Subject: Robot vacuum cleaner for our online shop

Hello,

We sell floor-care products online and need a robot vacuum cleaner to go with our own charging and emptying station. We plan 200,000 a year, at a factory cost of no more than €80 each without the station.

Most returns in this trade come from hair jams and parcel damage. Owners must be able to remove wound-up hair without tools, and the packed robot must survive a 0.8 m drop.

It has to pass under furniture with 110 mm clearance and between chair legs 390 mm apart (soft bristles don't count), and weigh at most 4.2 kg empty. It should cross bevelled door sills 20 mm high with its containers full, keep off stairs, notice what it touches in front and at its sides, and map rooms 7 m across, also in the dark.

Battery voltage is 14.4 V, rated power 45 W and suction 10 kPa. We want 80 minutes at rated power from a new battery. It should hold 350 ml of dust and 130 ml of water. The water is for a mop plate that we'll add later. For now we only want the supply: four outlets under the tail, in a centred row, 52 mm apart.

The station exists and can't change. It gives 20 V, 1 A through two contacts at the robot's tail, 42 mm apart and 60 to 66 mm above the floor. It draws the dust out through an opening of about 13 x 24 mm, also at the tail, centred 102 mm to the robot's left and 44 mm above the floor.

The robot must meet IEC 60335-1 and 60335-2-2, and any light it sends out must be class 1 under IEC 60825-1.

Kind regards,
Product management

The designer's answer:

**What the floor and the parcel ask**

Dust adds about 0.2 kg and water 0.15 kg. With a robot of 3.7 kg that makes 4.05 kg, or 40 N on the floor. The hard cases are a sill with both containers full, a knock at full speed, hair round everything that turns, and a carton dropped on its edge.

**Seeing in the dark under a 110 mm sofa**

A camera could hide under the cover, but it sees little under a bed at night. I choose a bought class 1 laser range module with 8 m reach, turning at 300 rpm. It needs a turret, so the top cover lies at 78 mm and the turret ends at 96 mm.

A motor under the turning head would be the simplest drive. It is 12.3 mm long, and only 0.4 mm is free between the scanner's base and the battery's roof. It would lift the turret to 108 mm and leave only 2 mm below the sofa. So the motor stands 53 mm behind the head's axis and drives it by a round belt, 60:11.

**Where dust, air and water go**

A bin in the tail is easy to pull out, but its dust duct would have to run past the blower, and hair collects in long ducts. I put the bin in the middle of the body, just behind the roller. Only about 14 mm remains between the roller's duct and the bin, and a rubber bellows bridges it. The bin lifts out upward, under a cover held by magnets.

The blower sits behind the bin and the tank wraps round it. The tank's right wing holds the water; its left wing stays dry and carries the emptying duct to the station's opening. Exhaust air leaves through foam and the vents on the right side.

The blower is a bought brushless unit rated at 10 kPa and 28 W. The roller takes 0.05 N·m x 115 rad/s = 5.8 W at its shaft. That leaves 11 W of the 45 W for losses, the other motors and the electronics.

**Battery and balance**

Four cells in series give 14.4 V. One row of 2.6 Ah cells holds 37 Wh, or 50 minutes at 45 W, which is too short. Two rows hold 14.4 V x 5.2 Ah = 75 Wh, or 100 minutes. The pack lies in the nose, ahead of the wheels.

Full containers pull the other way. About the axle they add 0.2 kg x 43 mm + 0.15 kg x 116 mm = 26 kg·mm. A steel bar of 75 x 20 x 25 mm in the nose gives 0.29 kg x 117 mm = 34 kg·mm and cancels that. It costs one sawn, drilled and plated piece. I estimate that the full robot then sits back only beyond 17 degrees; a 20 mm sill under the caster would tilt it by 9, but its tail touches the floor at about 4.

**Two driven wheels and one gear set**

Two driven wheels and a caster turn the robot on the spot, with no steering gear. The tyres are 70 mm in diameter. At 4,700 rpm a brushed motor needs about 59:1 for just under 0.3 m/s.

Two gear stages would need wheels of 92 teeth. At module 0.7 such a wheel reaches nearly 33 mm below the axle, under 3 mm from the floor before it has a case. Three stages, 12:48, 12:48 and 12:44, give 58.7:1, and the case stays 16.5 mm above the floor.

On a 30 degree bevel each wheel needs 40 N x 0.5 / 2 x 0.035 m = 0.35 N·m, against a peak of 0.58. At that peak the last mesh carries 0.58 / 0.0154 = 38 N. With a form factor of 0.3 this is 38 / (4 x 0.7 x 0.3) = 45 MPa in the acetal tooth, under its yield of about 65 MPa. That covers single peaks; fatigue, and the nylon wheel in the same mesh, still have to be worked out. Acetal and nylon gears alternate, so like never runs on like.

The cost aim decides the side brush's drive. It uses the same four gears, so three drives share four gear moulds and the brush turns at 140 rpm.

Each wheel hangs on an arm that drops 30 mm. The spring pulls with about 17 N, which gives 17 x 38.5 / 65.5 = 10 N at the tyre. That is less than the estimated 16 N that the wheel carries, so the body rests on its stops and keeps its height.

**A roller that gives up its hair**

The roller carries two soft blades and two bristle strips in dovetail grooves, so each can be posted as a spare. Its housing floats between 3 degrees down and 7 up, riding on felt skids, and blades and bristles reach 0.8 mm past them. The owner slides two latches by 4 mm, takes off the guard and lifts the roller out. The caster's roller snaps out with its pin.

**Knocks, stairs and cartons**

The bumper covers the front half and moves 4 mm. Two V-shaped guides turn a knock from the side into a rearward stroke, so two switches are enough. A full-speed knock carries 0.5 x 4.05 x 0.3² = 0.18 J, and four chassis ribs take what the spring doesn't. Four downward sensors watch for stairs.

The turret's cap is fixed to the frame and stands 1.6 mm clear of the turning hood. The carton should still bear on the body, not on the cap.

**Moulds for 200,000 a year**

At this volume nearly every piece earns a mould. Shells are PC-ABS, mostly 2.2 to 2.5 mm thick, for toughness. Arms, gear cases and the roller housing are glass-filled nylon, which stays stiff under motors and springs. Tyres and the roller's sleeve are moulded onto their cores, which saves gluing. Walls have draft, and notches lean where the mould's halves shut on each other. Gaskets are die-cut; the bumper's spring and the charging contacts are stamped.

Motors, bearings, pump, valve, sensors and filter are bought. The blower is brushless; wheels, brushes and scanner have brushed motors, which serve the cost aim.

**Leads, assembly and service**

One main board in the nose has 20 sockets. Leads run in moulded forks, with slack at the arms and the floating roller housing. Two 4 mm hoses join tank, pump and outlets.

The chassis takes the counterweight, caster and switches first, then the roller and wheel modules and the side brush's drive. Blower, pump, side panels, board and scanner follow. The top frame closes the body, the bumper slides on from the front, and battery and bottom cover go in from below. Side brush, tank, bin and top cover come last. To reach the battery, the side brush comes off first, then six screws free the bottom cover.

**Check against the brief**

- Under 110 mm: met, 96 mm.
- Between legs 390 mm apart: met, 353 mm long and 351 wide.
- 4.2 kg empty: met, 3.7 kg expected.
- 14.4 V: met by the battery. 45 W: not shown. The supply is laid out for 3.5 A in work, which is 50 W, and the motors' losses are still open. The draw has to be worked out before release; if it exceeds 45 W, the roller must turn more slowly, because a slower blower would fall short of 10 kPa.
- 10 kPa: the blower is rated for it; suction at the floor is to be tested.
- 80 minutes: met by calculation, 100 minutes with a new battery.
- 350 ml of dust: met, about 400 ml.
- 130 ml of water: met. The tank holds about 3,000 mm² x 51 mm = 153 ml. Some 18 ml of it lies below the valve's bore and stays behind, so about 135 ml can be pumped out.
- Four outlets 52 mm apart: met. The underside has no fastening for the mop plate yet.
- 20 mm sills: missed. The nose slopes up from 11 to 17.4 mm and can slide onto edges that low, but the bumper's edge lies at 19 mm and meets anything taller. It lies there so that it feels low objects. Before release, its edge and the nose's slope must both rise above 20 mm, and the bumper's guides and the chassis' front rim with them, at the cost of missing the lowest objects. As the tail touches the floor at about 4 degrees, the climb with full containers then has to be worked out and tested, with the grip of at least tan 30 degrees = 0.58 that the tyres need on the bevel.
- Hair without tools: met for roller and caster, missed for side brush and driven wheels, which are held by screws. Before release, brush and wheels must come off by hand and still hold on carpet, which is to be tested; how the wheels then clear their wells has to be worked out. The model doesn't have either change yet: it still has the low bumper edge and nose slope, with the guides and front rim to match, and the screwed side brush and wheels.
- Stairs and contact: sensors are provided; response is to be tested.
- Mapping 7 m in the dark: the module reaches 8 m. To be tested, because each of the turret's three posts covers about 9 degrees.
- Station: places and sizes met. The contacts are 41.6 mm apart and the opening is 13.5 x 24 mm, at the given place. The station's 20 V lies above the 16.8 V of a full pack, and at 1 A a full charge takes at least 75 Wh / 20 W = 3.8 hours. How well the bin empties is to be tested.
- 0.8 m drop: to be tested in the carton, which still has to be designed with its padding.
- IEC 60335: to be tested; the battery has its own protection and the board a fuse. IEC 60825-1: the laser module is bought as class 1; for the infrared emitters of the cliff and obstacle sensors, the makers' proof is still needed.
- €80: not costed; a priced parts list must come before release. Shared gears, brushed motors and moulded pieces serve it.

design.py (build123d, millimetres) builds the pieces and their assembly, and ends with product, the parts list, where each made piece names the folder of its shop programs. Its other words: bodies: what moves as one, the first standing still; joins: how the copies of a body hold; joints: a tree, each at 0 in the pose drawn; stops: copies that meet at the end of a range; couples: gears, screws, belts and cables; followers: pushed along until they touch; rolls: how it runs on the floor; springs: their two ends; cables: drawn only; order: each copy with the way it comes from, and how far; show: about six seconds of the product at work; along: threaded on before the wire is fixed; bends: pressed aside as the other moves; limbs: a latch, tab or flap that bends as part of its piece; yearly: how many are made in a year; spec: the ratings, loads, sizes and flows of such a product; drives: what moves each axis; tools: tool points with their payload. Part 1 of 4:

FILE: design.py
"""The nose points to -y, the robot's left is +x.
Bearings round the body are degrees from the nose toward +x. Shells are drawn where they stand; modules round their own axis."""

import math
from itertools import groupby

from build123d import *


# ---------------------------------------------------------------- sizes
WALL, COVER_WALL, DRAFT, BOSS_DRAFT = 2.2, 2.5, 0.6, 1
BELLY, TOP, HEIGHT = 11, 78, 96
FLOOR = BELLY + 3  # top of the chassis' tail floor
SHELF = 25  # top of the chassis' front floor
DECK, DECK_TOP = 73, 73 + WALL  # top frame
LEDGE, LEDGE_R, SKIRT_R = 69.8, 168, 156.5  # the frame's step under the bumper
TAIL_R, COVER_NOSE_R, COVER_EDGE = 173.5, 160.5, 4.8
NOSE_Y, NOSE_R, NOSE_FLAT_R, NOSE_RIM = -3, 166.5, 142.5, 17.4  # bottom cover
SHELF_R, REAR_R, REAR_FLAT_R, REAR_RIM, SEAM_Y = 164.4, 171, 150, 18, 25
FLOOR_BEND = 8  # inside radius of the underside's crease
PANEL_Y, PANEL_STEP_Y, PANEL_END_Y, PANEL_Z = 5.7, 90.5, 117, (18.5, 72.6)
FRONT_WALL = [(-24, 24, 42), (31, 58, 55), (70, 85, 42), (-85, -70, 42), (87, 99, 65), (-99, -87, 65)]  # bearings and top
RIB_TOP, SHELF_RIBS = 42, [((s * 17, -118), (s * 17, -102)) for s in (1, -1)] + [((-24, -130.3), (-56, -122)), ((-56, -102), (-56, -122)), ((68, -101.2), (122, -101.2)), ((69, -86), (89, -86)), ((98, -91), (131, -91))]
WEIGHT, WEIGHT_AT, WEIGHT_HOLES, WEIGHT_SCREW = (75, 20, 25), (65.5, -115), [(-16, 0), (16, 0)], (4, 10)  # steel bar in the nose, against a full bin and tank
VENT_COUNT, VENT_PITCH, VENT_Z, VENT_H = 9, 4.3, 29, 2.1

# thread-forming screws: pilot hole, clearance hole, boss, room for the head
PILOT, CLEAR, BOSS, HEAD = 2.3, 3.3, 6.4, 6.4
PILOT_S, CLEAR_S, BOSS_S, HEAD_S = 1.75, 2.5, 5.2, 4.8
BOSS_TOP = 33  # where the modules' ears lie
LEAD_IN = 0.3  # chamfer of seats and bores
CORNER, ROOT = 1.2, 0.8  # inside radii of mouldings: between walls, and at thin walls, ribs and bosses
SHUT_OFF = 3.5  # degrees that a notch's sides lean where the mould's halves shut across it
STUD, STUD_HEAD = 1.85, (3.2, 1)  # heat-staked in the 2 mm holes of switches and sensors


def both(*points):
    return [(side * x, y) for x, y in points for side in (1, -1)]


def polar(radius, angle, centre=(0, 0)):
    return centre[0] + radius * math.cos(math.radians(angle)), centre[1] + radius * math.sin(math.radians(angle))


def bearing_of(radius, bearing, centre=(0, 0)):
    return polar(radius, bearing - 90, centre)


def heading(a, b):
    return math.degrees(math.atan2(b[1] - a[1], b[0] - a[0]))


def swung(point, angle, centre=(0, 0)):
    return polar(math.dist(point, centre), heading(centre, point) + angle, centre)


def apex(a, from_a, b, from_b):
    """The point at these distances from a and b, to the right of the line from a to b."""
    span = math.dist(a, b)
    return polar(from_a, heading(a, b) - math.degrees(math.acos((from_a**2 + span**2 - from_b**2) / (2 * from_a * span))), a)


COVER_SCREWS = both((61.5, -131), (90.5, -67.5), (158, 7))
FRAME_SCREWS_UNDER = [(96.5, 46), (-96.5, 48.5), *both((127.7, 95))]
FRAME_SCREWS_OVER = both((52, -138), (79, -78))
PANEL_SCREWS, PANEL_SEAT = [(159, 36), (147, 73)], BOSS_TOP + 3.2
MAGNETS, MAGNET_Z = both((108, -98), (125, 65)), 72.5
SUNK = 72.6  # floor of the frame's screw wells

# bumper
BUMPER_Y, BUMPER_R, BUMPER_LIP_R, BUMPER_Z, BUMPER_END, BUMPER_TRAVEL = -4, 173.5, 175.5, (19, 77), 89.7, 4
BUMPER_IN = BUMPER_R - WALL
FRONT_WINDOW, FRONT_WINDOW_Z, FRONT_SENSOR_Z = (137, 40, 5), 49.6, 61  # width, height, corner
SIDE_WINDOW, SIDE_WINDOW_Z, SIDE_WINDOW_AT = (47, 17.5, 2.2), 51, 74.3
ARC_R, ARC_Z, ARC_SPLIT, ARC_SCREW_R, ARC_SCREWS, ARC_SEAT = (165.5, 173), (20.2, 22.6), 40, 170.5, (10, 37, 64, 84.5), 21.35
ARC_BOSS_TOP = 27.8
GUIDE_PEGS, GUIDE_PEG_D, BUMPER_SWAY, BUMPER_STOPS = both((98, -124)), 5, 2.5, (14, 20, -14, -20)
LEAF_T, LEAF_BEND_R, LEAF_Y, LEAF_ROOT, LEAF_TIP, LEAF_Z, LEAF_FOOT = 0.4, 1.6, -160, 15, 50, (44.5, 52.5), 42
LEAF_SCREWS, LEAF_FOOT_W, LEAF_FOOT_END = both((7.5, -152)), 24, -147
BUMP_SWITCH_AT, BUMP_SWITCH_R = 27.5, 165.2
CLIFF_R, CLIFF_AT, CLIFF = 158, (17, -17, 79.6, -79.6), (28, 9)
CLIFF_EARS, COVER_RIB_TOP = both((16, 0)), ARC_Z[0] - 0.2
SWITCH_HINGE, SWITCH_LIFT, SWITCH_T, SWITCH_TRAVEL, SWITCH_PITCH = (-5.4, 5.3), 12.5, 5.8, 10.5, 5.08  # a 13 x 6 lever microswitch

# top
TURRET, TURRET_D, TURRET_HOLE, TURRET_WINDOW_Z, TURRET_POSTS, TURRET_POST_W = (0, -67), 80, 88, (78.4, 87.2), (-54, 54, 180), 6
TURRET_SCREWS = [polar(49, 45 + 90 * k) for k in range(4)]
BUTTON_Y, BUTTON_PITCH, BUTTON_D, KEY_PLATE, KEY_TRAVEL = -130, 18, 15, (55, 19.4), 0.25
BUTTONS = [(k * BUTTON_PITCH, BUTTON_Y) for k in (-1, 0, 1)]
KEY_BOARD, KEY_BOARD_Z, KEY_BOARD_SCREWS, RESET_KEY, BOARD_T = (78, 18), 67.4, both((34, 0)), (-30, 6), 1.6
RESET_AT, RESET_REACH, RESET_FOOT, RESET_DIP = (RESET_KEY[0], BUTTON_Y + RESET_KEY[1]), 18, KEY_BOARD_Z + BOARD_T + 2.3, 1.5  # degrees; the last 0.25 mm is the switch's travel

# gear set of the wheels and the side brush: module, pinion, wheel
STAGES, SHIFT, BACKLASH = ((0.5, 12, 48), (0.6, 12, 48), (0.7, 12, 44)), 0.3, 0.05
CENTRES = [m * (a + b) / 2 for m, a, b in STAGES]
RATIO = math.prod(b / a for _, a, b in STAGES)
CASE_FLOOR, PLANE_A, PLANE_B, CASE_LID, CASE_TOP = 2.4, (2.9, 6.9), (7.3, 11.3), 11.8, 14.2
CASE_RADII, CASE_WALL, GEAR_PIN, GEAR_BORE, PIN_Z = (14, 15, 17.5, 18.5), 2, 2.5, 2.66, (1, 13)
SPINDLE_D, SPINDLE_FLATS, SPINDLE_END, BUSH_END = 7.86, 5.6, -14, -5.8
BUSH_LIP, HUB_END = BUSH_END - 1, BUSH_END - 1.4  # the shoulder on which the bush stops, and the end of the hub under it
MOTOR_SCREW_R = 8.5
GATE_R, SPINDLE_GATE_R, GATE_ROOM = 5, 2.5, 0.5  # where the pin gates of cluster gears and spindles stand, and the depth of the reliefs for their vestiges

# wheels; the arm's own frame lies on its back face at the axle, with x to the tail and y up
TYRE_D, TYRE_W, TYRE_X, TREAD_COUNT, TREAD_DEPTH, RIM_D = 70, 23, 117, 24, 1.8, 57
AXLE, ARM_X = (2, TYRE_D / 2), 129.3
WELL_X, WELL_Y, TYRE_SLOT_X, WELL_FRONT = (103.4, 145.2), (-69, 41), 130, -40
PIVOT, DROP, ARM_MOTOR = (-65.5, -5), 27, (-47.5, 15)
PIVOT_PIN, PIVOT_BORE, PIVOT_ENDS = (4, 50), 4.1, (WELL_X[0] + 0.4 - ARM_X, WELL_X[1] - 0.4 - ARM_X)
ARM_SECOND = polar(CENTRES[2], 145)
ARM_AXES = [ARM_MOTOR, apex(ARM_MOTOR, CENTRES[0], ARM_SECOND, CENTRES[1]), ARM_SECOND, (0, 0)]
ARM_SCREWS, STOP_PIN, SPRING_HOOK, SPRING_ANCHOR = [(10, 19), (-20.5, -14), (-58, 3)], (-39, 22), (-62, 33.5), 31
STOP_PIN_FOOT = PLANE_B[0] + 1.2
SPRING_X, SPRING_D, SPRING_WIRE, HOOK_D, HOOK_PLAY = 6.5, 6.5, 0.8, 4, 0.15
HOOK_LIP, HOOK_LIP_Z = 1.2, (SPRING_X + 1.2, SPRING_X + 3)  # keeps the spring's hook on the arm's post
HOOD_HALF = 24  # the hood's opening along the tyre
HOUSING_ROOF, HOUSING_SCREWS = 64.5, [(140, -76.5), (153, -3), (114, 48.5)]

# side brush
BRUSH, BRUSH_R, BRUSH_ARM_R, BRUSH_HUB_D, BRUSH_CAP_D, BRUSH_POSE, DISH_R = (-121.2, -92), 84, 39, 28, 10, 52, 43
SIDE_AXES = [swung((-x, y), -57.5) for x, y in ARM_AXES]
SIDE_LID_SCREWS, SIDE_SCREWS = [(13, 16.4), (45.5, -14), (56.8, -30)], [(29.5, 14), (41.5, -3.5)]

# caster
CASTER, CASTER_SOCKET, CASTER_TRAIL, CASTER_D, CASTER_W = (0, -136), 48, 10, 24, 20
CASTER_PIN, CASTER_THROAT = (3, 30), 2.7  # the axle, and the throat of the clips that it snaps into
CASTER_JAW, CASTER_SLIT = 0.9, 1.2  # a clip's jaw beside the axle, and the slit behind it that lets it spring
STEM_D, STEM_HEAD, STEM_Z, STEM_SEAT, STEM_GROOVE = 5, (7.5, 1.5), (25, 47), 32, (4, 44.2, 44.95)

# roller: (y, z) of its axes
BAY_X, BAY_Y = 98, (-58.4, 14.5)
ROLLER, ROLLER_R, ROLLER_X, ROLLER_HALF, ROLLER_TWIST, ROLLER_POSE, SLEEVE_R = (-34.5, 19.2), 20, -5.5, 74.3, 72, -82, 12  # blades and bristles reach 0.8 past the skids, and bend on the floor; it stands between two of them
FLOAT_DROP, COMB_DIP = 3, 0.8  # degrees that the head can sink into a dip, and how far the comb reaches into the brush
DOVETAIL, DOVETAIL_W = (11.8, 12.6, 13.4, 14.2), (4.4, 3)  # foot of blades and bristle strips: its radii, and its width at root and neck
CHAMBER_R, CHAMBER_X, FLOAT_AXIS, FLOAT, TRUNNION_D = 20.4, (-88, 79), (8, 22.7), 7, 4.4
ROLLER_DECK, DUCT_X, DUCT_Z, DUCT_END = (21.4, 23.4), (-38, 27), (23.6, 38.8), 5
ROLLER_STAGES = ((0.7, 14, 54), (0.7, 15, 30))
ROLLER_RATIO = math.prod(b / a for _, a, b in ROLLER_STAGES)
ROLLER_MOTOR = polar(38, 52, ROLLER)
ROLLER_CLUSTER = apex(ROLLER, 0.7 * sum(ROLLER_STAGES[1][1:]) / 2, ROLLER_MOTOR, 0.7 * sum(ROLLER_STAGES[0][1:]) / 2)
DRIVE_X, DRIVE_FLOOR, DRIVE_A, DRIVE_B, DRIVE_LID, DRIVE_TOP = CHAMBER_X[1] + WALL, 1.8, (2.2, 6), (6.4, 10.2), 10.6, 12.4  # from DRIVE_X
DRIVE_SCREWS, DRIVE_LID_SCREWS = [(6, 29), (-47.5, 41.5)], [(7.5, 14), (-53, 14)]
DRIVE_SQUARE, DRIVE_PEG = 5.4, (69, 74.3)
GUARD_X, GUARD_Y, GUARD_Z, MOUTH_Y, MOUTH_R = (-96, 81), (-57, 13.5), (4.5, 12), (-50.7, -17.6), 9
SKIDS, SKID_Y, SKID = (GUARD_X[0] + 3.8, GUARD_X[1] - 3.2), -31.5, (2.6, 27, 1)  # felt strips on which the head rides
LATCH_OFF, LATCH_Y, LATCH_TRAVEL, LATCH_Z = 46.5, 3, 4, 10.4
PADS, PAD = [(ROLLER_X + k * 78, 1.6) for k in (-1, 0, 1)], (10, 7, 2)
BAY_ROOF, BAY_SCREWS = 49.6, both((76.5, -67))  # cover over the roller
COMB_SCREWS = [(ROLLER_X + k * 52, -7.5) for k in (-1, 1)]

# scanner, round the turret's axis
SCAN_PLATE, SCAN_BEARING, SCAN_BELT, SCAN_MOTOR, SCAN_PULLEYS, BELT_D = (61, 63), 57, 66.4, (0, 53), (60, 11), 1.5
SCAN_BEARING_EDGE = 0.3  # the corner radius of a 6805 bearing, which its seat may not exceed
SCAN_ROTOR_TOP, HOOD_D, HOOD_TOP, LENS_Z, LENS_X = 69.4, 68, 92.4, 82.8, 11
SCAN_SCREWS, HOOD_SCREWS, HOOD_SEAT = both((45, 1), (46, -19)), [*both((24, -9)), (0, -25)], 75

# battery and main board
BATTERY, BATTERY_Y, BATTERY_ROOF = (135, 38, 37.5), -81, 52
BATTERY_PLUG, BATTERY_PLUG_Z, BATTERY_LEAD = (82, -93), (21.4, 34), (-86, 16.2)  # its socket in the shelf; (y, z) where its lead leaves the pack
BOARD_Z, BOARD_SCREWS, BOARD_HOLE = 56, [(-39, -115), (-28, -141), (36, -136), (96, -91), (-76, -88.5)], 11
BOARD_OUTLINE = [(x, y, 2) for x, y in ((-53, -109), (53, -109), (53, -84), (124, -84), (124, -98), (66, -148), (35, -155), (-35, -155), (-64, -148), (-64, -104), (-101, -104), (-101, -84), (-53, -84))]

SOCKET_TOP = BOARD_Z + BOARD_T + 6
SOCKETS = {  # middle of each socket, and its turn; every lead has a plug of its own, and the bumper's socket faces forward from the board's edge
    "battery": (83, -88.5, 0), "left wheel": (111, -88, 0), "right wheel": (-90.5, -88, 0), "blower": (-62.5, -88.5, 0), "pump": (-57, -99, 0),
    "bin": (-83, -100, 0), "side brush": (-73.5, -99.5, 0), "scanner": (-6, -113, 0), "scanner motor": (3, -113, 0), "speaker": (11.5, -113, 0),
    "tail": (22.5, -113, 0), "roller": (36, -113, 0), "keys": (47, -124, 90), "bumper": (-10, -148.5, 0),
    "right side cliff": (-93.5, -100, 0), "right cliff": (-27, -151, 0), "left cliff": (20, -151, 0), "left side cliff": (111, -96.5, 0),
    "right bump": (-42, -148.5, 0), "left bump": (30, -151, 0),
}
KEY_SOCKET = (27.7, 5)

# forks that hold the leads: x, y and the way that the leads run
BAY_FORKS, HOUSING_FORK = [(-66, -44, 90), (-83, 3, 130), (54, -44, 90)], (110, 38.5, 60)
DECK_FORKS = [(0, 128, 90), (40, 84, 0), (84, 82, 0), (103.5, 58, 90), (97, 19, 80), (72, -32, 80)]
BUMPER_CLIPS, BUMPER_LEAD = (90, 124, 149), (169.4, 57)  # x of the clips inside the bumper; radius and height of the lead in them

# bin, blower and tank
BIN_X, BIN_Y, BIN_TOP, BIN_WALL, BAY_WALL, BAY_REAR, BAY_TOP = 87, (18.8, 72), 70.6, 2.4, 3, 74, 63.7
SEAL, REAR_SEAL, SQUEEZE, BLOWER_LID = 2, 3, 0.65, 65  # foam gaskets, the squeeze of the thinner ones, and the underside of the blower's cover
FILTER, FILTER_Z, FILTER_PROUD, BIN_CATCH = (72, 38, 10), 42, 1.6, 57
SCREEN, SCREEN_WALL, SCREEN_SLOT, SCREEN_PITCH, SCREEN_SLOTS = (75, 41, 11.6), 1.4, (1, 15.5), 2.4, 28
BIN_MAGNET, BIN_SENSOR = (-84.5, 30, 20.5), (4, 10, 12)  # the magnet's outer face, and the size of the Hall switch beyond the bay's wall
TONGUE_X, TONGUE_END, TONGUE_R = 42.3, 141.4, 48
BLOWER, BLOWER_R, BLOWER_Z, NOZZLE_Y = (0, 109), 28.5, (26, 50, 62), (78.4, 89.3)
IMPELLER_D, NOZZLE_Z, NOZZLE_X = 50, (21, 57), (-18, -40, -49.3)  # the nozzle widens between the first two x to 300 mm2
EXHAUST_WALL, HOSE_GATE = [(-90, BAY_REAR), (-108, BAY_REAR), (-114, 79), (-152, 79)], (-107, -92, 59.4)  # front of the exhaust duct, and its notch for hoses and lead
BLOWER_FEET, BLOWER_SCREWS = [polar(22, a, BLOWER) for a in (90, 210, 330)], [*both((34, 112)), (32, 87.5)]
TANK_X, TANK_Y, TANK_TOP, TANK_WALL, TANK_LID, TANK_DIP, TANK_GAP = 120.5, 94.2, 67.6, 2.6, 2, (30, 55.5), 0.5
CATCH_X, CATCH_Y, CATCH_DIP = (33, 39), (147, 163.6), 5  # the tank's catch, and the degrees that it dips
GRIP_X, GRIP_Y, GRIP_W = 107.6, 75.6, 26
OUTLETS, OUTLET_Y = (-78, -26, 26, 78), 80
PORT_IN, PORT_AT, PORT, PORT_Z = (71, 74.4), 27, (22, 30), 44  # where the emptying duct starts, its angle to y, its size and height
PORT_OUT = 95, 108.5  # and where it ends, in x
DOOR_X, DOOR_Z = (88.5, 114), (22, 60)
PLUG_TURN, PLUG_TAB, PLUG_DIP = 200, 17, 20  # the way of the filler plug's tab, its reach, and the length of the finger's dip
VALVE, FILLER, PUMP, SPEAKER = (-72, 21), (-72, 118), (-129, 64), (129, 63)
CONTACT_AT, CONTACT_W, CONTACT_T, CONTACT_BEND_R, CONTACT_Z, CONTACT_SCREW_R = 7, 9, 0.4, 0.8, (60, 67.6), 162
BLOCK_X, BLOCK_Z, BLOCK_SCREWS = 27.8, 58, both((10, 156))


# ---------------------------------------------------------------- sketches
def polygon(*corners):
    """Corners (x, y), or (x, y, radius) where one is rounded."""
    with BuildSketch() as sketch:
        with BuildLine():
            Polyline(*[c[:2] for c in corners], close=True)
        make_face()
        for x, y, radius in (c for c in corners if len(c) > 2):
            fillet(sketch.vertices().sort_by_distance((x, y, 0))[0], radius)
    return sketch.face()


def rect(x0, x1, y0, y1, radius=0):
    with BuildSketch() as sketch, Locations(((x0 + x1) / 2, (y0 + y1) / 2)):
        RectangleRounded(abs(x1 - x0), abs(y1 - y0), radius) if radius else Rectangle(abs(x1 - x0), abs(y1 - y0))
    return sketch.face()


def plate(width, height, radius=0, at=(0, 0)):
    return rect(at[0] - width / 2, at[0] + width / 2, at[1] - height / 2, at[1] + height / 2, radius)


def disc(diameter, at=(0, 0)):
    return Face(Wire.make_circle(diameter / 2, Plane((*at, 0))))


def discs(diameter, points):
    return [disc(diameter, at) for at in points]


def hull(*circles):
    """The line of a belt round circles (x, y, radius)."""
    ring = [c for c, _ in groupby(max(circles, key=lambda c: polar(c[0], k)[0] + polar(c[1], k)[1] + c[2]) for k in range(360))]
    ring = ring[:-1] if ring[0] == ring[-1] else ring
    pairs = list(zip(ring, ring[1:] + ring[:1]))
    ways = [heading(a, b) - math.degrees(math.acos((a[2] - b[2]) / math.dist(a[:2], b[:2]))) for a, b in pairs]
    with BuildSketch() as sketch:
        with BuildLine():
            for (a, b), way, before in zip(pairs, ways, ways[-1:] + ways):
                CenterArc(a[:2], a[2], before, (way - before) % 360)
                Line(polar(a[2], way, a), polar(b[2], way, b))
        make_face()
    return sketch.face()


def slot(a, b, width):
    return hull((*a, width / 2), (*b, width / 2))


def sector(inner, outer, first, last):
    """Part of a ring between two bearings."""
    with BuildSketch() as sketch:
        with BuildLine():
            for radius in (inner, outer):
                CenterArc((0, 0), radius, first - 90, last - first)
            for end in (first, last):
                Line(bearing_of(inner, end), bearing_of(outer, end))
        make_face()
    return sketch.face()


def leaning_notch(left, right, floor, top=TOP):
    spread = (top - floor) * math.tan(math.radians(SHUT_OFF))
    return polygon((left, floor), (right, floor), (right + spread, top), (left - spread, top))


def strip(points, radius, thickness):
    """The edge of a bent strip: its middle line through the points, with this inner radius."""
    with BuildSketch() as sketch:
        with BuildLine():
            FilletPolyline(*points, radius=radius + thickness / 2)
        trace(line_width=thickness)
    return sketch.face()


def teeth(module, count, shift):
    """An involute gear of 20 degrees, with a tooth on +x."""
    pitch, pressure = module * count / 2, math.radians(20)
    base, tip, root = pitch * math.cos(pressure), pitch + module * (1 + shift), pitch - module * (1.25 - shift)
    involute = lambda angle: math.tan(angle) - angle
    thick = module * (math.pi / 2 + 2 * shift * math.tan(pressure)) - BACKLASH
    half = lambda r: math.degrees(thick / (2 * pitch) + involute(pressure) - involute(math.acos(min(base / r, 1))))
    radii = (root, (root + tip) / 2, tip)
    flanks = [[polar(r, 360 * k / count + side * half(r)) for r in radii[::-side]] for k in range(count) for side in (-1, 1)]
    edges = [e for flank, after in zip(flanks, flanks[1:] + flanks[:1]) for e in (Edge.make_three_point_arc(*flank), Edge.make_line(flank[-1], after[0]))]
    return Face(Wire(edges))


# ---------------------------------------------------------------- features, added to the piece that is being built
ALONG_X = Plane.YZ  # sketches in (y, z), depths in x
ALONG_Y = Plane.XZ  # sketches in (x, z), depths in -y


def drafted(outlines, start, end, lean=DRAFT, on=Plane.XY):
    """Prisms on the outlines from start to end, which narrow by lean degrees."""
    prisms = []
    for face in (f for o in (outlines if isinstance(outlines, list) else [outlines]) for f in o.faces()):
        prism = Solid.extrude(Pos(0, 0, start) * face, (0, 0, end - start))
        if lean:
            sides = [f for f in prism.faces() if abs(f.normal_at().Z) < 0.5]
            prism = prism.draft(sides, Plane((0, 0, start), z_dir=(0, 0, end - start)), lean)
        prisms.append(on.location * prism)
    return prisms


def pad(outlines, start, end, lean=DRAFT, on=Plane.XY):
    add(drafted(outlines, start, end, lean, on))


def pocket(outlines, start, end, lean=DRAFT, on=Plane.XY):
    add(drafted(outlines, start, end, lean, on), mode=Mode.SUBTRACT)


def trim(outline, start, end, lean=0, on=Plane.XY):
    add(drafted(outline, start, end, lean, on), mode=Mode.INTERSECT)


def inside_corners(part):
    """The edges at which two faces meet in a sharp hollow."""
    sides = {}
    for face in part.faces():
        for edge in face.edges():
            sides.setdefault(edge, []).append((face, edge))
    corners = []
    for (face, edge), (other, _) in (pair for pair in sides.values() if len(pair) == 2):
        middle = edge @ 0.5
        if face.normal_at(middle).cross(other.normal_at(middle)).dot(edge % 0.5) < -0.5:
            corners.append(edge)
    return corners


def upright(edge):
    return abs((edge % 0.5).Z) > 0.9


def longer(length):
    return lambda edge: edge.length > length


def roots_on(plan, below):
    """Picks the feet of walls that stand on this floor, clear of its edge."""
    rim = Compound(plan.edges())
    return lambda edge: not upright(edge) and (edge @ 0.5).Z < below and rim.distance_to(tuple(edge @ 0.5)[:2]) > CORNER


def round_inside(piece, radius, which=lambda edge: True):
    """Rounds the inside corners that the piece has so far."""
    fillet([edge for edge in inside_corners(piece.part) if which(edge)], radius)


def holes(diameter, points, start, end, on=Plane.XY):
    pocket(discs(diameter, points), start, end, 0, on)


def turned(*profile, at=(0, 0), first=90, last=450):
    """A profile of (r, z) turned about an upright axis, from one bearing to another."""
    return Pos(*at) * Rot(0, 0, first - 90) * Solid.revolve(Plane.XZ * polygon(*profile), last - first, Axis.Z)


def pilots(points, mouth, floor, pilot=PILOT):
    """Holes for thread-forming screws, with a lead-in and draft."""
    lead, taper = mouth + math.copysign(0.5, floor - mouth), abs(floor - mouth) * math.tan(math.radians(DRAFT)) / 2
    add([turned((0, mouth), (pilot / 2 + 0.35, mouth), (pilot / 2 + taper, lead), (pilot / 2 - taper, floor), (0, floor), at=at) for at in points], mode=Mode.SUBTRACT)


def bores(diameter, points, mouth, floor, on=Plane.XY):
    """Seats and bores with a lead-in at the mouth."""
    radius, lead = diameter / 2, mouth + math.copysign(LEAD_IN, floor - mouth)
    add([on.location * turned((0, mouth), (radius + LEAD_IN, mouth), (radius, lead), (radius, floor), (0, floor), at=at) for at in points], mode=Mode.SUBTRACT)


def forks(places, foot, tip, gap):
    """Pairs of fingers between which leads are pressed."""
    pad([Pos(x, y) * Rot(0, 0, way) * plate(5, 2, 0.5, (0, s * (gap / 2 + 1))) for x, y, way in places for s in (1, -1)], foot, tip)


def studs(points, root, face, staked, on=Plane.XY):
    """Studs through a part that ends at face: with their heads, or as long as they are moulded."""
    (head, high), way = STUD_HEAD, math.copysign(1, face - root)
    pad(discs(STUD, points), root, face + way * high * (1 if staked else (head / STUD) ** 2), 0, on)
    if staked:
        pad(discs(head, points), face, face + way * high, 0, on)


def bosses(points, foot, tip, outer=BOSS, pilot=PILOT, depth=9.5):
    """Screw bosses, their pilot hole opening at the tip."""
    pad(discs(outer, points), tip, foot, -BOSS_DRAFT if abs(tip - foot) < 15 else -DRAFT)
    pilots(points, tip, tip - math.copysign(depth, tip - foot), pilot)


def posts(points, foot, tip):
    """Tall screw bosses, cored from the foot."""
    way = math.copysign(1, tip - foot)
    bosses(points, foot, tip, BOSS + 0.4)
    add([turned((0, foot), (2.3, foot), (1.8, tip - way * 9), (0, tip - way * 9), at=at) for at in points], mode=Mode.SUBTRACT)


def wells(points, mouth, seat, head=HEAD, clear=CLEAR, wall=1.8, floor=2):
    """Cups that sink a screw's head from the face at mouth to its seat."""
    way = math.copysign(1, seat - mouth)
    pad(discs(head + 2 * wall, points), seat + way * floor, mouth + way, -DRAFT)
    pocket(discs(head, points), seat, mouth - way * 4, -DRAFT)
    holes(clear, points, seat, seat + way * floor)


# ---------------------------------------------------------------- chassis and covers
def tongue(grow=0.0, front=BAY_REAR):
    """The blower's bay, which reaches into the tank."""
    with BuildSketch() as sketch:
        add(rect(-TONGUE_X - grow, TONGUE_X + grow, TONGUE_END - TONGUE_R, TONGUE_END + 20))
        add(disc(2 * (TONGUE_R + grow), (0, TONGUE_END - TONGUE_R)), mode=Mode.INTERSECT)
        fillet(sketch.vertices().group_by(Axis.Y)[1], 12 + grow)
        add(rect(-TONGUE_X - grow, TONGUE_X + grow, front, TONGUE_END - TONGUE_R))
    return sketch.face()


def belly(lift=0.0, top=80, bend=0):
    """All that lies over the tail's underside, lifted by so much; bend is the radius of its crease."""
    slope, crease = (REAR_RIM - BELLY) / (REAR_R - REAR_FLAT_R), (REAR_FLAT_R, BELLY + lift)
    return turned((0, BELLY + lift), (*crease, bend) if bend else crease, (REAR_R + 4, REAR_RIM + 4 * slope + lift), (REAR_R + 4, top), (0, top), first=0, last=360)


def cliff_places():
    return [Pos(0, NOSE_Y) * Rot(0, 0, at) * Pos(0, -CLIFF_R) for at in CLIFF_AT]


def bump_switch_places():
    return [Rot(0, 0, side * BUMP_SWITCH_AT) * Pos(0, -BUMP_SWITCH_R, SHELF) * Rot(0, 0, 180) for side in (1, -1)]


def shifted(points, by):
    return [(x + by[0], y + by[1]) for x, y in points]


def finger_grip(side, grow, end):
    return hull((side * GRIP_X, GRIP_Y + GRIP_W / 2, GRIP_W / 2 + grow), (side * GRIP_X, 120, GRIP_W / 2 + grow)) & rect(-200, 200, 0, end)


def front_shelf(staked):
    """The chassis' front floor, with all that stands on it."""
    under, sides = SHELF - WALL, (1, -1)
    with BuildSketch() as plan:
        add(disc(2 * SHELF_R, (0, NOSE_Y)))
        add([rect(-200, 200, SEAM_Y + 2, 200), rect(-BAY_X, BAY_X, BAY_Y[0], 200), rect(-WELL_X[1], WELL_X[1], WELL_FRONT + 1, 200)], mode=Mode.SUBTRACT)
        add([rect(s * WELL_X[0], s * WELL_X[1], WELL_Y[0], 0) for s in sides], mode=Mode.SUBTRACT)
    with BuildPart() as shelf:
        pad(disc(2 * TAIL_R, (0, NOSE_Y)), under, SHELF, 0)
        # caster socket
        case, socket = plate(BATTERY[0] + 6.6, BATTERY[1] + 6.2, 4.3, (0, BATTERY_Y)), disc(CASTER_SOCKET + 2 * WALL, CASTER)
        pad(case, under, BATTERY_ROOF + WALL)
        pad(case, under, BELLY + COVER_WALL + 0.2)
        pad(socket, under, STEM_SEAT + 3.2)
        pad(socket, under, 19.6)
        pad([slot(a, b, 2.2) for a, b in SHELF_RIBS], SHELF, RIB_TOP)
        end, front = WEIGHT[0] / 2 + 1.3, -WEIGHT[1] / 2 - 1.3
        pad([Pos(*WEIGHT_AT) * slot(a, b, 2.2) for a, b in (((-34, front), (-14, front)), ((6, front), (28, front)), ((end, -5), (end, 7)))], SHELF, BOSS_TOP)  # locate the counterweight
        pocket(plate(BATTERY[0] + 2, BATTERY[1] + 1.6, 2, (0, BATTERY_Y)), BELLY + COVER_WALL, BATTERY_ROOF)
        pocket(disc(CASTER_SOCKET, CASTER), 19.6, STEM_SEAT + 1)
        pad(disc(10.4, CASTER), STEM_SEAT + 3, STEM_GROOVE[1] - 0.2)
        for first, last, top in FRONT_WALL:
            pad(Pos(0, NOSE_Y) * sector(SHELF_R - 2.8, SHELF_R - 0.2, first, last), SHELF, top)
        round_inside(shelf, CORNER, upright)
        round_inside(shelf, WALL / 2, lambda edge: not STEM_SEAT + 3 < (edge @ 0.5).Z < RIB_TOP + 1 or edge.is_closed)
        # screw bosses and posts
        bosses([*both(*HOUSING_SCREWS[:2]), *shifted(SIDE_SCREWS, BRUSH)], SHELF, BOSS_TOP, depth=8.4)
        pad(discs(BOSS, COVER_SCREWS), BOSS_TOP, SHELF, -BOSS_DRAFT)
        pad([rect(s * 160, s * 162.6, 4.6, 9.4) for s in sides], SHELF, BOSS_TOP - 0.5)
        pilots(COVER_SCREWS, under, BOSS_TOP - 1.5)
        bosses(LEAF_SCREWS, STEM_SEAT + 3, LEAF_FOOT, BOSS_S, PILOT_S, 7)
        bosses(shifted(SCAN_SCREWS, TURRET), BATTERY_ROOF + 2, SCAN_PLATE[0], BOSS_S, PILOT_S, 7)
        posts(BOARD_SCREWS, under, BOARD_Z)
        posts(BAY_SCREWS, under, BAY_ROOF)
        posts(FRAME_SCREWS_OVER, under, SUNK - 2)
        pocket(disc(4.6, BOARD_SCREWS[1]), under, BELLY, -DRAFT)  # this post's core passes the socket's root
        trim(plan.sketch, 0, TOP)
        pad([sector(166, BUMPER_IN + 0.15, at - 0.4, at + 0.4) for at in BUMPER_STOPS], under, 29)  # take the bumper's knocks
        # seats of the counterweight, battery lead and plug, caster, side brush, sensors and switches
        pocket(plate(WEIGHT[0] + 0.2, WEIGHT[1] + 0.2, 0, WEIGHT_AT), SHELF, SHELF + 1, 0)
        holes(WEIGHT_SCREW[0] + 0.5, shifted(WEIGHT_HOLES, WEIGHT_AT), under, SHELF)
        pocket(plate(6, 7, 0, (BATTERY[0] / 2 + 2, BATTERY_LEAD[0])), BELLY, BATTERY_LEAD[1] + 2.6)
        pocket(plate(10.2, 6.2, 0, BATTERY_PLUG), under, SHELF, 0)
        pad(disc(9, CASTER), STEM_SEAT, STEM_SEAT + 1, 0)
        pocket(disc(STEM_D + 0.1, CASTER), STEM_SEAT, STEM_Z[1], -DRAFT)
        add(turned((0, under), (8.2, under), (8.2, SHELF - 1), (9.2, SHELF), (0, SHELF), at=BRUSH), mode=Mode.SUBTRACT)
        pocket([place * plate(22, 6) for place in cliff_places()], under, SHELF + WALL / 2, 0)
        for place in bump_switch_places():
            studs(both((3.25, 0)), 0, SWITCH_T, staked, Plane(place))
        pad(discs(GUIDE_PEG_D, GUIDE_PEGS), under, ARC_Z[0] - 0.1, 0)
    return shelf.part

def make_chassis(staked=True):
    under, bay_front, bay_rear, tank_front = SHELF - WALL, BAY_Y[1], BAY_REAR, TANK_Y - TANK_GAP
    tank_side, rear_r = TANK_X + TANK_GAP, REAR_R - 2.4
    sides = (1, -1)
    tank_corners = lambda plan: [plan.vertices().sort_by_distance((x, y, 0))[0] for x, y in both((TONGUE_X, tank_front), (tank_side, tank_front))]
    with BuildPart() as chassis:
        # tail floor, with the tank's bay left open
        add(belly() - belly(FLOOR - BELLY, 90, FLOOR_BEND))
        with BuildSketch(mode=Mode.PRIVATE) as tail:
            add(disc(2 * rear_r))
            add([rect(-200, 200, -200, bay_front), rect(-tank_side, tank_side, tank_front, 200), rect(-200, 200, PANEL_END_Y - 1, 200)], mode=Mode.SUBTRACT)
            add([rect(s * WELL_X[0], s * 200, 0, SEAM_Y - 0.2) for s in sides] + [rect(s * WELL_X[0], s * TYRE_SLOT_X, 0, WELL_Y[1]) for s in sides], mode=Mode.SUBTRACT)
            add([tongue(), *[rect(s * BAY_X, s * WELL_X[0], WELL_FRONT + 1.6, bay_front + 1) for s in sides]])
            fillet(tank_corners(tail), CORNER)
        trim(tail.sketch, 0, 40)
        # walls round the wheels; bin bay, tank bay and blower bay
        well = [(WELL_X[0] - 2.5, WELL_FRONT - 1), (WELL_X[0], WELL_FRONT - 1), (WELL_X[0], WELL_Y[1]), (TYRE_SLOT_X, WELL_Y[1]), (TYRE_SLOT_X, SEAM_Y - 0.6), (162.6, SEAM_Y - 0.6),
                (162, SEAM_Y + 3.2), (TYRE_SLOT_X + 2.5, SEAM_Y + 3.2, CORNER + 0.3), (TYRE_SLOT_X + 2.5, WELL_Y[1] + 2.5, CORNER), (WELL_X[0] - 2.5, WELL_Y[1] + 2.5, CORNER)]
        add([wall & belly(1) for wall in drafted([polygon(*[(s * x, *rest) for x, *rest in well]) for s in sides], FLOOR, SHELF)])
        with BuildSketch(mode=Mode.PRIVATE) as walls:
            add([rect(-BIN_X - 4, BIN_X + 4, bay_front, bay_front + BAY_WALL), rect(-BIN_X - 4, BIN_X + 4, bay_rear, bay_rear + BAY_WALL)])
            add([tongue(0, tank_front - BAY_WALL), rect(-tank_side - 1.9, tank_side + 1.9, tank_front - BAY_WALL, tank_front)])
            add(tongue(-BAY_WALL, bay_rear + 5), mode=Mode.SUBTRACT)
            add([rect(s * tank_side, s * (tank_side + 2.7), tank_front - BAY_WALL, tank_front + 3) for s in sides])
            fillet(tank_corners(walls), CORNER)
        pad(walls.sketch, FLOOR, BAY_TOP)
        pad([rect(s * (BIN_X + 1), s * (BIN_X + 4), bay_front + 1, bay_rear + 2) for s in sides], FLOOR, 53)
        add([wall & belly(1) for wall in drafted([rect(s * tank_side, s * (tank_side + 2.7), tank_front - BAY_WALL, PANEL_END_Y - 3) for s in sides], FLOOR, TANK_TOP - 0.1)])
        pocket([rect(s * 100, s * tank_side, tank_front, 130, CORNER) for s in sides], FLOOR, SHELF, -DRAFT)  # the floor's edge follows these walls
        exhaust = polygon(*EXHAUST_WALL, *shifted(EXHAUST_WALL[::-1], (0, BAY_WALL))) & disc(2 * REAR_R - 1.2)  # leads the air on to the right panel's vents
        add(drafted(exhaust, FLOOR, BAY_TOP)[0] & belly(1))
        pad([rect(s * (BIN_X + 2), s * 113, 58, 60.6) for s in sides], FLOOR, 40)
        round_inside(chassis, CORNER + 0.3, lambda edge: upright(edge) and edge.length > 20 and (edge @ 0.5).Y < tank_front - BAY_WALL)
        on_tail, beside_tank = roots_on(tail.sketch, under), lambda point: abs(point.X) > tank_side and point.Y > tank_front - 1
        round_inside(chassis, CORNER, lambda edge: on_tail(edge) and not beside_tank(edge @ 0.5))
        rim = [(rear_r - 1, 17), (REAR_R, REAR_RIM), (REAR_R - 0.1, 26), (rear_r - 0.1, 26), (rear_r - 0.2, 19), (rear_r - 1, 18.9)]
        add([turned(*rim, first=99, last=120), turned(*rim, first=240, last=261)])
        add(front_shelf(staked))
        pocket([rect(s * 120, s * 180, 10, SEAM_Y + 0.4) for s in sides], BELLY - 1, under)  # seam with the bottom cover
        pocket(slot((FLOAT_AXIS[0], FLOAT_AXIS[1] + 0.15), (FLOAT_AXIS[0], 40), TRUNNION_D + 0.3), -WELL_X[0] - 1, WELL_X[0] + 1, 0, ALONG_X)  # seats of the roller housing
        add([wall & belly(1) for wall in drafted([sector(166.6, 169.6, *sorted((s * 105.5, s * 113.6))) for s in sides], BELLY, BAY_TOP)])  # back the side panels
        # ribs and notches of the bays
        pad([rect(s * 58, s * 61, bay_front + 1.5, BIN_Y[0] - 0.05) for s in sides], FLOOR, 56)  # hold the bin against its rear gasket
        notch = lambda x0, x1, z: polygon((x0, z), (x1, z), (x1 + 0.6, 70), (x0 - 0.6, 70))
        pocket(notch(*HOSE_GATE), -bay_rear + 1, -bay_rear - 4, 0, ALONG_Y)
        pocket(polygon((bay_front + 1.8, BAY_TOP + 0.4), (bay_front + 3, BAY_TOP - 3), (bay_rear, BAY_TOP - 3), (bay_rear + 1.2, BAY_TOP + 0.4)), -BIN_X, BIN_X, 0, ALONG_X)  # leads the gaskets in
        pocket(notch(DUCT_X[0] - 3, DUCT_X[1] + 3, DUCT_Z[0] - 2.95), -bay_front + 1, -bay_front - 4, 0, ALONG_Y)  # bellows
        pocket([notch(-FILTER[0] / 2 + 2, FILTER[0] / 2 - 2, FILTER_Z - 18), notch(PORT_IN[0] - 14, PORT_IN[0] + 15, PORT_Z - 16)], -bay_rear + 1, -bay_rear - 4, 0, ALONG_Y)
        pocket([notch(PORT_IN[0] - 14, PORT_IN[0] + 24, PORT_Z - 16), hull((*VALVE, 5), (VALVE[0], 80, 5.7))], -tank_front + 4, -tank_front - 1, 0, ALONG_Y)
        pocket(polygon((bay_front - 1, BELLY - 1), (bay_front + 11.6, BELLY - 1), (bay_front - 1, BELLY + 1.2)), -BAY_X, BAY_X, 0, ALONG_X)  # ramp behind the roller
        # finger grips, water outlets
        pad([finger_grip(s, WALL, tank_front - 1) for s in sides], FLOOR, 19.2)
        pocket([finger_grip(s, 0, 100) for s in sides], BELLY, 17)
        pad(slot(*RAIL_ENDS, RAIL[0] - 2.9), FLOOR, FLOOR + 0.6, 10)  # a tongue locates the water rail, and is its weld's shear joint
        pocket(plate(2 * (VALVE[1] - FLOOR) + 0.4, 2, 0, (VALVE[0], tank_front - BAY_WALL - 1)), FLOOR, FLOOR + 2, -DRAFT)  # seat of the elbow's flange
        pad(rect(VALVE[0] - 3, VALVE[0] + 3, TANK_Y - ELBOW_L - 1.7, TANK_Y - ELBOW_L), FLOOR, VALVE[1] + 3)  # backs the elbow against the tank's push
        add([turned((0, BELLY), (2.4, BELLY), (2, BELLY + 0.6), (0.4, BELLY + 0.6), (0.4, FLOOR + 1), (0, FLOOR + 1), at=(x, OUTLET_Y)) for x in OUTLETS], mode=Mode.SUBTRACT)
        # seats of the bin's sensor, pump, speaker and blower
        pocket(plate(2, BIN_SENSOR[1] + 2, 0, (-BIN_X - 5, BIN_MAGNET[1])), FLOOR, FLOOR + 2, -DRAFT)
        pad([plate(BIN_SENSOR[0] + 0.6, 1.8, 0, (-BIN_X - 3.7 - BIN_SENSOR[0] / 2, BIN_MAGNET[1] + s * (BIN_SENSOR[1] / 2 + 1))) for s in sides], FLOOR, FLOOR + 6)
        foot = lambda inner, outer: [(inner, FLOOR, ROOT), (inner - 1, FLOOR), (inner - 1, 12), (outer + 1, 12), (outer + 1, FLOOR), (outer, FLOOR, ROOT)]
        cups = [turned(*foot(9.6, 13.4), (13.2, 26), (11.5, 26), (11.2, 24.5), (11.1, 17), (9.7, 17), at=PUMP), turned(*foot(12.3, 15.6), (15.4, 26), (14.1, 26), (14.1, 24), (12.5, 24), at=SPEAKER)]
        add([cup & belly(1) for cup in cups])
        pocket(plate(5, 8, 0, (SPEAKER[0], SPEAKER[1] + 14)), 27, 19, 2)
        bosses(BLOWER_FEET, FLOOR, BLOWER_Z[0] - 4, 7.6, 4, 8)
        # screw bosses and cups
        tall = [*both(HOUSING_SCREWS[2], *PANEL_SCREWS), *BLOWER_SCREWS]
        add([boss & belly(1) for boss in drafted(discs(BOSS, tall), BOSS_TOP, BELLY, -DRAFT)])
        pilots(tall, BOSS_TOP, 21)
        add([cup & belly(1) for cup in drafted(discs(12.4, FRAME_SCREWS_UNDER), SHELF, BELLY, -DRAFT)])
        pocket(discs(9, FRAME_SCREWS_UNDER), BELLY, SHELF - 2)
        holes(CLEAR, FRAME_SCREWS_UNDER, SHELF - 2, SHELF)
    return chassis.part


def make_counterweight():
    with BuildPart() as weight:
        pad(plate(*WEIGHT[:2]), 0, WEIGHT[2], 0)
        holes(WEIGHT_SCREW[0], WEIGHT_HOLES, 0, WEIGHT_SCREW[1])
        add([turned((0, 0), (1.65, 0), (1.65, WEIGHT_SCREW[1] + 3), (0, WEIGHT_SCREW[1] + 4), at=at) for at in WEIGHT_HOLES], mode=Mode.SUBTRACT)
    return weight.part


def nose_belly(lift, top):
    """All that lies over the nose's underside, with the side brush's dish."""
    slope, dish = (NOSE_RIM - BELLY) / (NOSE_R - NOSE_FLAT_R), 17 + lift
    with BuildPart() as form:
        add(turned((0, BELLY + lift), (NOSE_FLAT_R, BELLY + lift), (NOSE_R + 6, NOSE_RIM + 6 * slope + lift), (NOSE_R + 6, top), (0, top), at=(0, NOSE_Y), first=180, last=540))
        add(turned((0, dish), (16, dish), (DISH_R + 4.5, BELLY + lift - 1), (0, BELLY + lift - 1), at=BRUSH), mode=Mode.SUBTRACT)
    return form.part


def make_bottom_cover():
    seat = SHELF - WALL - 2
    with BuildPart() as cover:
        add(nose_belly(0, ARC_Z[0] - 0.9) - nose_belly(COVER_WALL, 40))
        with BuildSketch(mode=Mode.PRIVATE) as outline:
            add([disc(2 * NOSE_R, (0, NOSE_Y)), rect(-NOSE_R, NOSE_R, NOSE_Y, SEAM_Y)])
            add([rect(-200, 200, SEAM_Y, 200), rect(-BAY_X, BAY_X, BAY_Y[0], 200), rect(-WELL_X[1], WELL_X[1], WELL_FRONT, 200)], mode=Mode.SUBTRACT)
            add([disc(CASTER_SOCKET + 0.6, CASTER), disc(17, BRUSH), *[place * plate(CLIFF[0] + 0.6, CLIFF[1] + 0.6, 1.8) for place in cliff_places()]], mode=Mode.SUBTRACT)
        trim(outline.sketch, 0, 30)
        fence = rect(-75.4, 75.4, -107, -50, 3.4) - rect(-73.2, 73.2, -104.8, -50, CORNER) - rect(-80, 80, -61, -50) - rect(70, 80, -97, -79)  # stiffens it round the battery
        pad(fence, BELLY + COVER_WALL, COVER_RIB_TOP)
        round_inside(cover, WALL / 2, lambda edge: abs((edge @ 0.5).Z - BELLY - COVER_WALL) < 0.1 and abs((edge @ 0.5).X) < 76 and -108 < (edge @ 0.5).Y < -60)
        ribs = [plate(2, 10, 0, (x + s * 5.5, y + 1)) for x, y in GUIDE_PEGS for s in (1, -1)]  # carry the bumper's arc
        ribs += [place * disc(2.6, at) for place in cliff_places() for at in CLIFF_EARS]  # trap the cliff sensors
        add([part & nose_belly(1, 30) for part in drafted(discs(HEAD + 3.6, COVER_SCREWS), seat + 2, BELLY, -DRAFT) + drafted(ribs, BELLY, COVER_RIB_TOP)])
        pocket(discs(HEAD + 0.2, COVER_SCREWS), seat, BELLY - 1, -DRAFT)
        holes(CLEAR, COVER_SCREWS, seat, seat + 2)
        pocket(rect(-53, 53, -105, -68, 3), BELLY, BELLY + 0.3, 0)  # field for the label
        pocket(disc(14.4, (-40, -118.5)) - disc(12.4, (-40, -118.5)), BELLY, BELLY + 0.5, 0)  # blank for a carpet sensor
    return cover.part


def make_top_cover():
    with BuildSketch() as outline:
        add(disc(2 * TAIL_R))
        add(polygon((-200, 19), (-150, -2.5), (150, -2.5), (200, 19), (200, 200), (-200, 200)), mode=Mode.INTERSECT)
        add(Rot(0, 0, 90) * disc(2 * COVER_NOSE_R))
        fillet([v for v in outline.vertices() if abs(v.Y) < 20], 5.6)
    with BuildSketch() as inside:
        add(outline.sketch)
        offset(amount=-COVER_WALL)
    with BuildPart() as hollow:
        pad(inside.sketch, DECK - 1, TOP - COVER_WALL, 0)
        fillet(hollow.edges().group_by(Axis.Z)[-1], COVER_EDGE - COVER_WALL)
    with BuildPart() as cover:
        pad(outline.sketch, DECK, TOP, 0)
        fillet(cover.edges().group_by(Axis.Z)[-1], COVER_EDGE)
        add(hollow.part, mode=Mode.SUBTRACT)
        add(turned((0, DECK), (TURRET_HOLE / 2, DECK), (TURRET_HOLE / 2, TOP - 0.6), (TURRET_HOLE / 2 + 0.6, TOP), (0, TOP), at=TURRET), mode=Mode.SUBTRACT)
        pocket(key_plate(0.4), DECK, TOP, 0)
        pad(discs(9, MAGNETS), TOP - COVER_WALL, MAGNET_Z + 0.1)
        holes(6.1, MAGNETS, MAGNET_Z, MAGNET_Z + 3.1)
    return cover.part


def key_plate(grow):
    reach = (KEY_PLATE[0] - KEY_PLATE[1]) / 2
    return slot((-reach, BUTTON_Y), (reach, BUTTON_Y), KEY_PLATE[1] + 2 * grow)


def reset_tongue(grow):
    x, y = RESET_AT
    return rect(x - RESET_REACH, x + 1.8 + grow, y - 1.8 - grow, y + 1.8 + grow)


def make_top_frame():
    low, inner = LEDGE - WALL, SKIRT_R - WALL
    with BuildPart() as frame:
        pad(disc(2 * inner + 1), DECK, DECK_TOP, 0)
        add(turned((inner - 3, DECK), (inner - 0.1, DECK, WALL / 2), (inner, low), (LEDGE_R, low), (LEDGE_R, LEDGE), (SKIRT_R, LEDGE, 0.6), (SKIRT_R - 0.1, DECK_TOP), (inner - 3, DECK_TOP), first=-91, last=91))
        add(turned((inner - 1, DECK), (168, DECK), (168.1, LEDGE), (170.5, LEDGE), (170.4, DECK), (168.6, DECK_TOP), (inner - 1, DECK_TOP), first=94.5, last=265.5))
        pad([sector(163, 165.2, *sorted((s * 20, s * 86))) for s in (1, -1)], low, low - 8.5)  # apron
        round_inside(frame, WALL / 2, lambda edge: edge.length > 100 and (edge @ 0.5).Z < LEDGE - 1)
        # ribs; those at the tail hold the tank down
        pad([rect(s * 55, s * 56.5, 98, 150) for s in (1, -1)] + [rect(s * 104, s * 105.5, 98, 126) for s in (1, -1)] + [rect(s * 8, s * x, y, y + 1.8) for x, y in ((104.5, 124), (55.5, 143)) for s in (1, -1)], DECK, LEDGE)
        pad([rect(s * 62, s * 63.8, -125, 8) for s in (1, -1)] + [rect(-63, 63, 7, 8.8)], DECK, DECK - 2.5)
        pad(plate(1.8, 8, 0, (-112, 86)), DECK, TANK_TOP - 0.1)  # holds the exhaust duct's roof down
        forks(DECK_FORKS, DECK, DECK - 4, 2.3)
        # openings for the bin and the turret
        opening = rect(-BIN_X - 1.8, BIN_X + 1.8, BIN_Y[0] - 2.8, BIN_Y[1] + 4.2, 4) + plate(2 * BIN_X + 8.6, 18, 1, (0, sum(BIN_Y) / 2 - 12))
        pocket([opening, disc(TURRET_D + 0.8, TURRET)], DECK - 5, DECK_TOP, 0)
        # key plate, with posts for the button board
        pad(key_plate(0), DECK_TOP, TOP - 0.5, 0)
        pocket(key_plate(-1.5), DECK, TOP - 2.2, 0)
        holes(BUTTON_D + 0.5, BUTTONS, DECK, TOP)
        # the reset key is a tongue of the deck, with a post over its switch
        pocket(reset_tongue(1) - reset_tongue(0), DECK, DECK_TOP, 0)
        pad(disc(2.4, RESET_AT), DECK, RESET_FOOT, 0)
        bosses(shifted(KEY_BOARD_SCREWS, (0, BUTTON_Y)), DECK, KEY_BOARD_Z + BOARD_T, BOSS_S, PILOT_S, 5.4)
        # screws and magnets
        wells([*FRAME_SCREWS_OVER, *shifted(TURRET_SCREWS, TURRET), *BLOCK_SCREWS], DECK_TOP, SUNK, wall=1.6)
        posts(FRAME_SCREWS_UNDER, DECK_TOP, SHELF)
        pad(discs(12.6, MAGNETS), DECK, MAGNET_Z - 1.8)
        pad(discs(9.4, MAGNETS), MAGNET_Z - 1.8, MAGNET_Z - 4.7)
        holes(9.5, MAGNETS, DECK_TOP, MAGNET_Z)
        holes(6.1, MAGNETS, MAGNET_Z, MAGNET_Z - 3)
    return frame.part


def turret_windows():
    """The three openings between the posts."""
    radius, half, (sill, lintel) = TURRET_D / 2, math.degrees(TURRET_POST_W / TURRET_D), TURRET_WINDOW_Z
    profile = (radius - 4, sill + 0.15), (radius + 2, sill - 0.1), (radius + 2, lintel + 0.1), (radius - 4, lintel - 0.15)
    windows = [turned(*profile, first=a + half, last=b - half) for a, b in zip(TURRET_POSTS, (*TURRET_POSTS[1:], TURRET_POSTS[0] + 360))]
    return [window.fillet(1.8, [e for e in window.edges().filter_by(GeomType.LINE) if abs((e % 0).Z) < 0.5]) for window in windows]


def make_turret_cap():
    radius, foot = TURRET_D / 2, SUNK - 4.2
    with BuildPart() as cap:
        add(turned((0, HEIGHT), (radius - 0.3, HEIGHT, 1.6), (radius + 0.1, foot), (radius - 1.9, foot), (radius - 2.2, HEIGHT - 2, 0.6), (0, HEIGHT - 2), first=180, last=540))
        add(turret_windows(), mode=Mode.SUBTRACT)
        ears = [slot((0.7 * x, 0.7 * y), (x, y), 8) - disc(TURRET_D - 2) for x, y in TURRET_SCREWS]
        pad(ears, foot, foot + 2.2, 0)
        bosses(TURRET_SCREWS, foot, foot - 5.4, depth=7.6)
    return cap.part


def make_button():
    with BuildPart() as button:
        add(turned((0, 0), (BUTTON_D / 2 - 0.05, 0, 0.6), (BUTTON_D / 2, -3), (BUTTON_D / 2 - 1.2, -3), (BUTTON_D / 2 - 1.25, -1.7), (0, -1.7)))
        pad(disc(5.6), -1.7, -4.2, 0)
        pocket(plate(2.36, 2.36), -1.7, -4.2, 0)  # takes the 2.4 square head of a 6 x 6 tactile switch
    return button.part


def panel_edge(inset):
    """Plan of the left side panel's outer face, or of a face so much further in."""
    with BuildSketch() as sketch:
        add(Rot(0, 0, 180) * disc(2 * (TAIL_R - inset)) & polygon((100, PANEL_Y + inset - 1.2), (180, PANEL_Y + inset + 0.1), (180, PANEL_STEP_Y - inset - 0.6), (100, PANEL_STEP_Y - inset + 1)))
        fillet(sketch.vertices().sort_by(Axis.X)[-1], 4 - inset)
        add(disc(2 * (TAIL_R - 2.3 - inset)) & rect(100, 180, 50, PANEL_END_Y + inset))
    return sketch.face()


def make_left_side_panel():
    with BuildPart() as panel:
        pad(panel_edge(0) - panel_edge(WALL) - rect(0, NOSE_R + 0.4, 0, 20), *PANEL_Z, 0)
        pocket(rect(100, 160, PANEL_STEP_Y - 2.6, 130), LEDGE - 0.2, TOP, 0)
        pocket(rect(100, TANK_X + 3.1, 100, 130), TANK_TOP - 0.2, TOP, 0)  # the tank's rail passes
        vents = [slot((PANEL_STEP_Y + 2.2, z), (PANEL_END_Y - 5, z), VENT_H) for z in (VENT_Z + k * VENT_PITCH for k in range(VENT_COUNT))]
        pocket(vents, 146, 120, DRAFT, ALONG_X)
        tabs = [tab for x, y in PANEL_SCREWS for tab in drafted(rect(y - 5.2, y + 5.2, BOSS_TOP, PANEL_SEAT), x - 4.5, TAIL_R, -DRAFT, ALONG_X)]
        add([tab & drafted(disc(2 * TAIL_R - 2), *PANEL_Z, 0)[0] for tab in tabs])
        pocket(discs(BOSS + 0.6, PANEL_SCREWS), BOSS_TOP, BOSS_TOP - 1, 0)
        pocket(discs(HEAD, PANEL_SCREWS), PANEL_SEAT, PANEL_SEAT + 1, 0)
        holes(CLEAR, PANEL_SCREWS, BOSS_TOP - 1, PANEL_SEAT)
    return panel.part


def mirrored(piece):
    with BuildPart() as other:
        add(piece.mirror(Plane.YZ))
    return other.part


def make_right_side_panel():
    return mirrored(make_left_side_panel())


# ---------------------------------------------------------------- bumper, round its own centre
def bumper_windows():
    """The openings for the front pane, the left one and the right one."""
    front = plate(FRONT_WINDOW[0] + 0.5, FRONT_WINDOW[1] + 0.5, FRONT_WINDOW[2] + 0.2, (0, FRONT_WINDOW_Z))
    width, height, corner = SIDE_WINDOW
    ends = [bearing_of(r, SIDE_WINDOW_AT + s * math.degrees(math.asin((width / 2 + 0.25) / r)))[1] for r, s in ((BUMPER_R, -1), (BUMPER_IN, 1))]
    side = rect(*ends, SIDE_WINDOW_Z - height / 2 - 0.3, SIDE_WINDOW_Z + height / 2 + 0.3, corner + 0.1)
    return drafted(front, BUMPER_R + 1, BUMPER_R - 17, DRAFT, ALONG_Y) + [drafted(side, s * BUMPER_R, s * (BUMPER_R - 20), DRAFT, ALONG_X)[0] for s in (1, -1)]


def arc_screws(*bearings):
    return [bearing_of(ARC_SCREW_R, b) for b in bearings]


ALL_ARC_SCREWS = arc_screws(*ARC_SCREWS[:2], *[-b for b in ARC_SCREWS[:2]], *ARC_SCREWS[2:], *[-b for b in ARC_SCREWS[2:]])


def make_bumper():
    (low, high), lip, outer, inner, flange = BUMPER_Z, BUMPER_LIP_R, BUMPER_R, BUMPER_IN, SKIRT_R - 0.5
    profile = [(lip - 0.6, low), (lip, low + 0.6), (lip - 0.1, low + 5.2), (outer + 0.25, low + 6.2), (outer - 0.3, high - 0.5), (outer - 0.8, high),
               (inner - 0.5, high), (inner - 0.9, 72.5, 2.4), (flange, 72.4), (flange, LEDGE + 0.7), (inner - 0.25, LEDGE + 0.2, WALL / 2), (inner + 0.2, ARC_Z[1]), (lip - 2.25, ARC_Z[1]), (lip - 2.2, low)]
    with BuildPart() as bumper:
        add(turned(*profile, first=-BUMPER_END, last=BUMPER_END))
        add(bumper_windows(), mode=Mode.SUBTRACT)
        pocket(slot(*both((BUMPER_SWAY, 0)), 2 * SKIRT_R + 0.2), LEDGE, DECK, 0)  # the flange meets the frame's skirt at the end of any stroke
        pad(discs(BOSS_S, ALL_ARC_SCREWS), ARC_BOSS_TOP, ARC_Z[1])
        holes(PILOT_S, ALL_ARC_SCREWS, ARC_Z[1], ARC_BOSS_TOP + 1.5)
        pad([sector(168.2, lip - 1.9, s * ARC_SPLIT - 0.65, s * ARC_SPLIT + 0.65) for s in (1, -1)], ARC_Z[0], ARC_Z[1] + 1, 0)
        pad([sector(168.2, inner + 1, s * ARC_SPLIT - 0.65, s * ARC_SPLIT + 0.65) for s in (1, -1)], ARC_BOSS_TOP, ARC_Z[1], 0)  # locate the arcs
        band = turned((inner - 3, 50), (inner + 0.5, 50), (inner + 0.5, 64), (inner - 3, 64), first=-80, last=80)
        jaws = [plate(5, 1.4, 0, (x, z + s * 1.2)) for x, z in both(*[(x, BUMPER_LEAD[1]) for x in BUMPER_CLIPS]) for s in (1, -1)]  # clips for the side sensors' leads
        add([jaw & band for jaw in drafted(jaws, 0, lip, 0, ALONG_Y)])
    return bumper.part


def pane_back():
    """All that lies behind a pane."""
    radius = lambda z: BUMPER_IN + 0.1 - 0.45 * (z - 25) / 52
    return turned((0, -20), (radius(-20), -20), (radius(120), 120), (0, 120), first=-90, last=90)
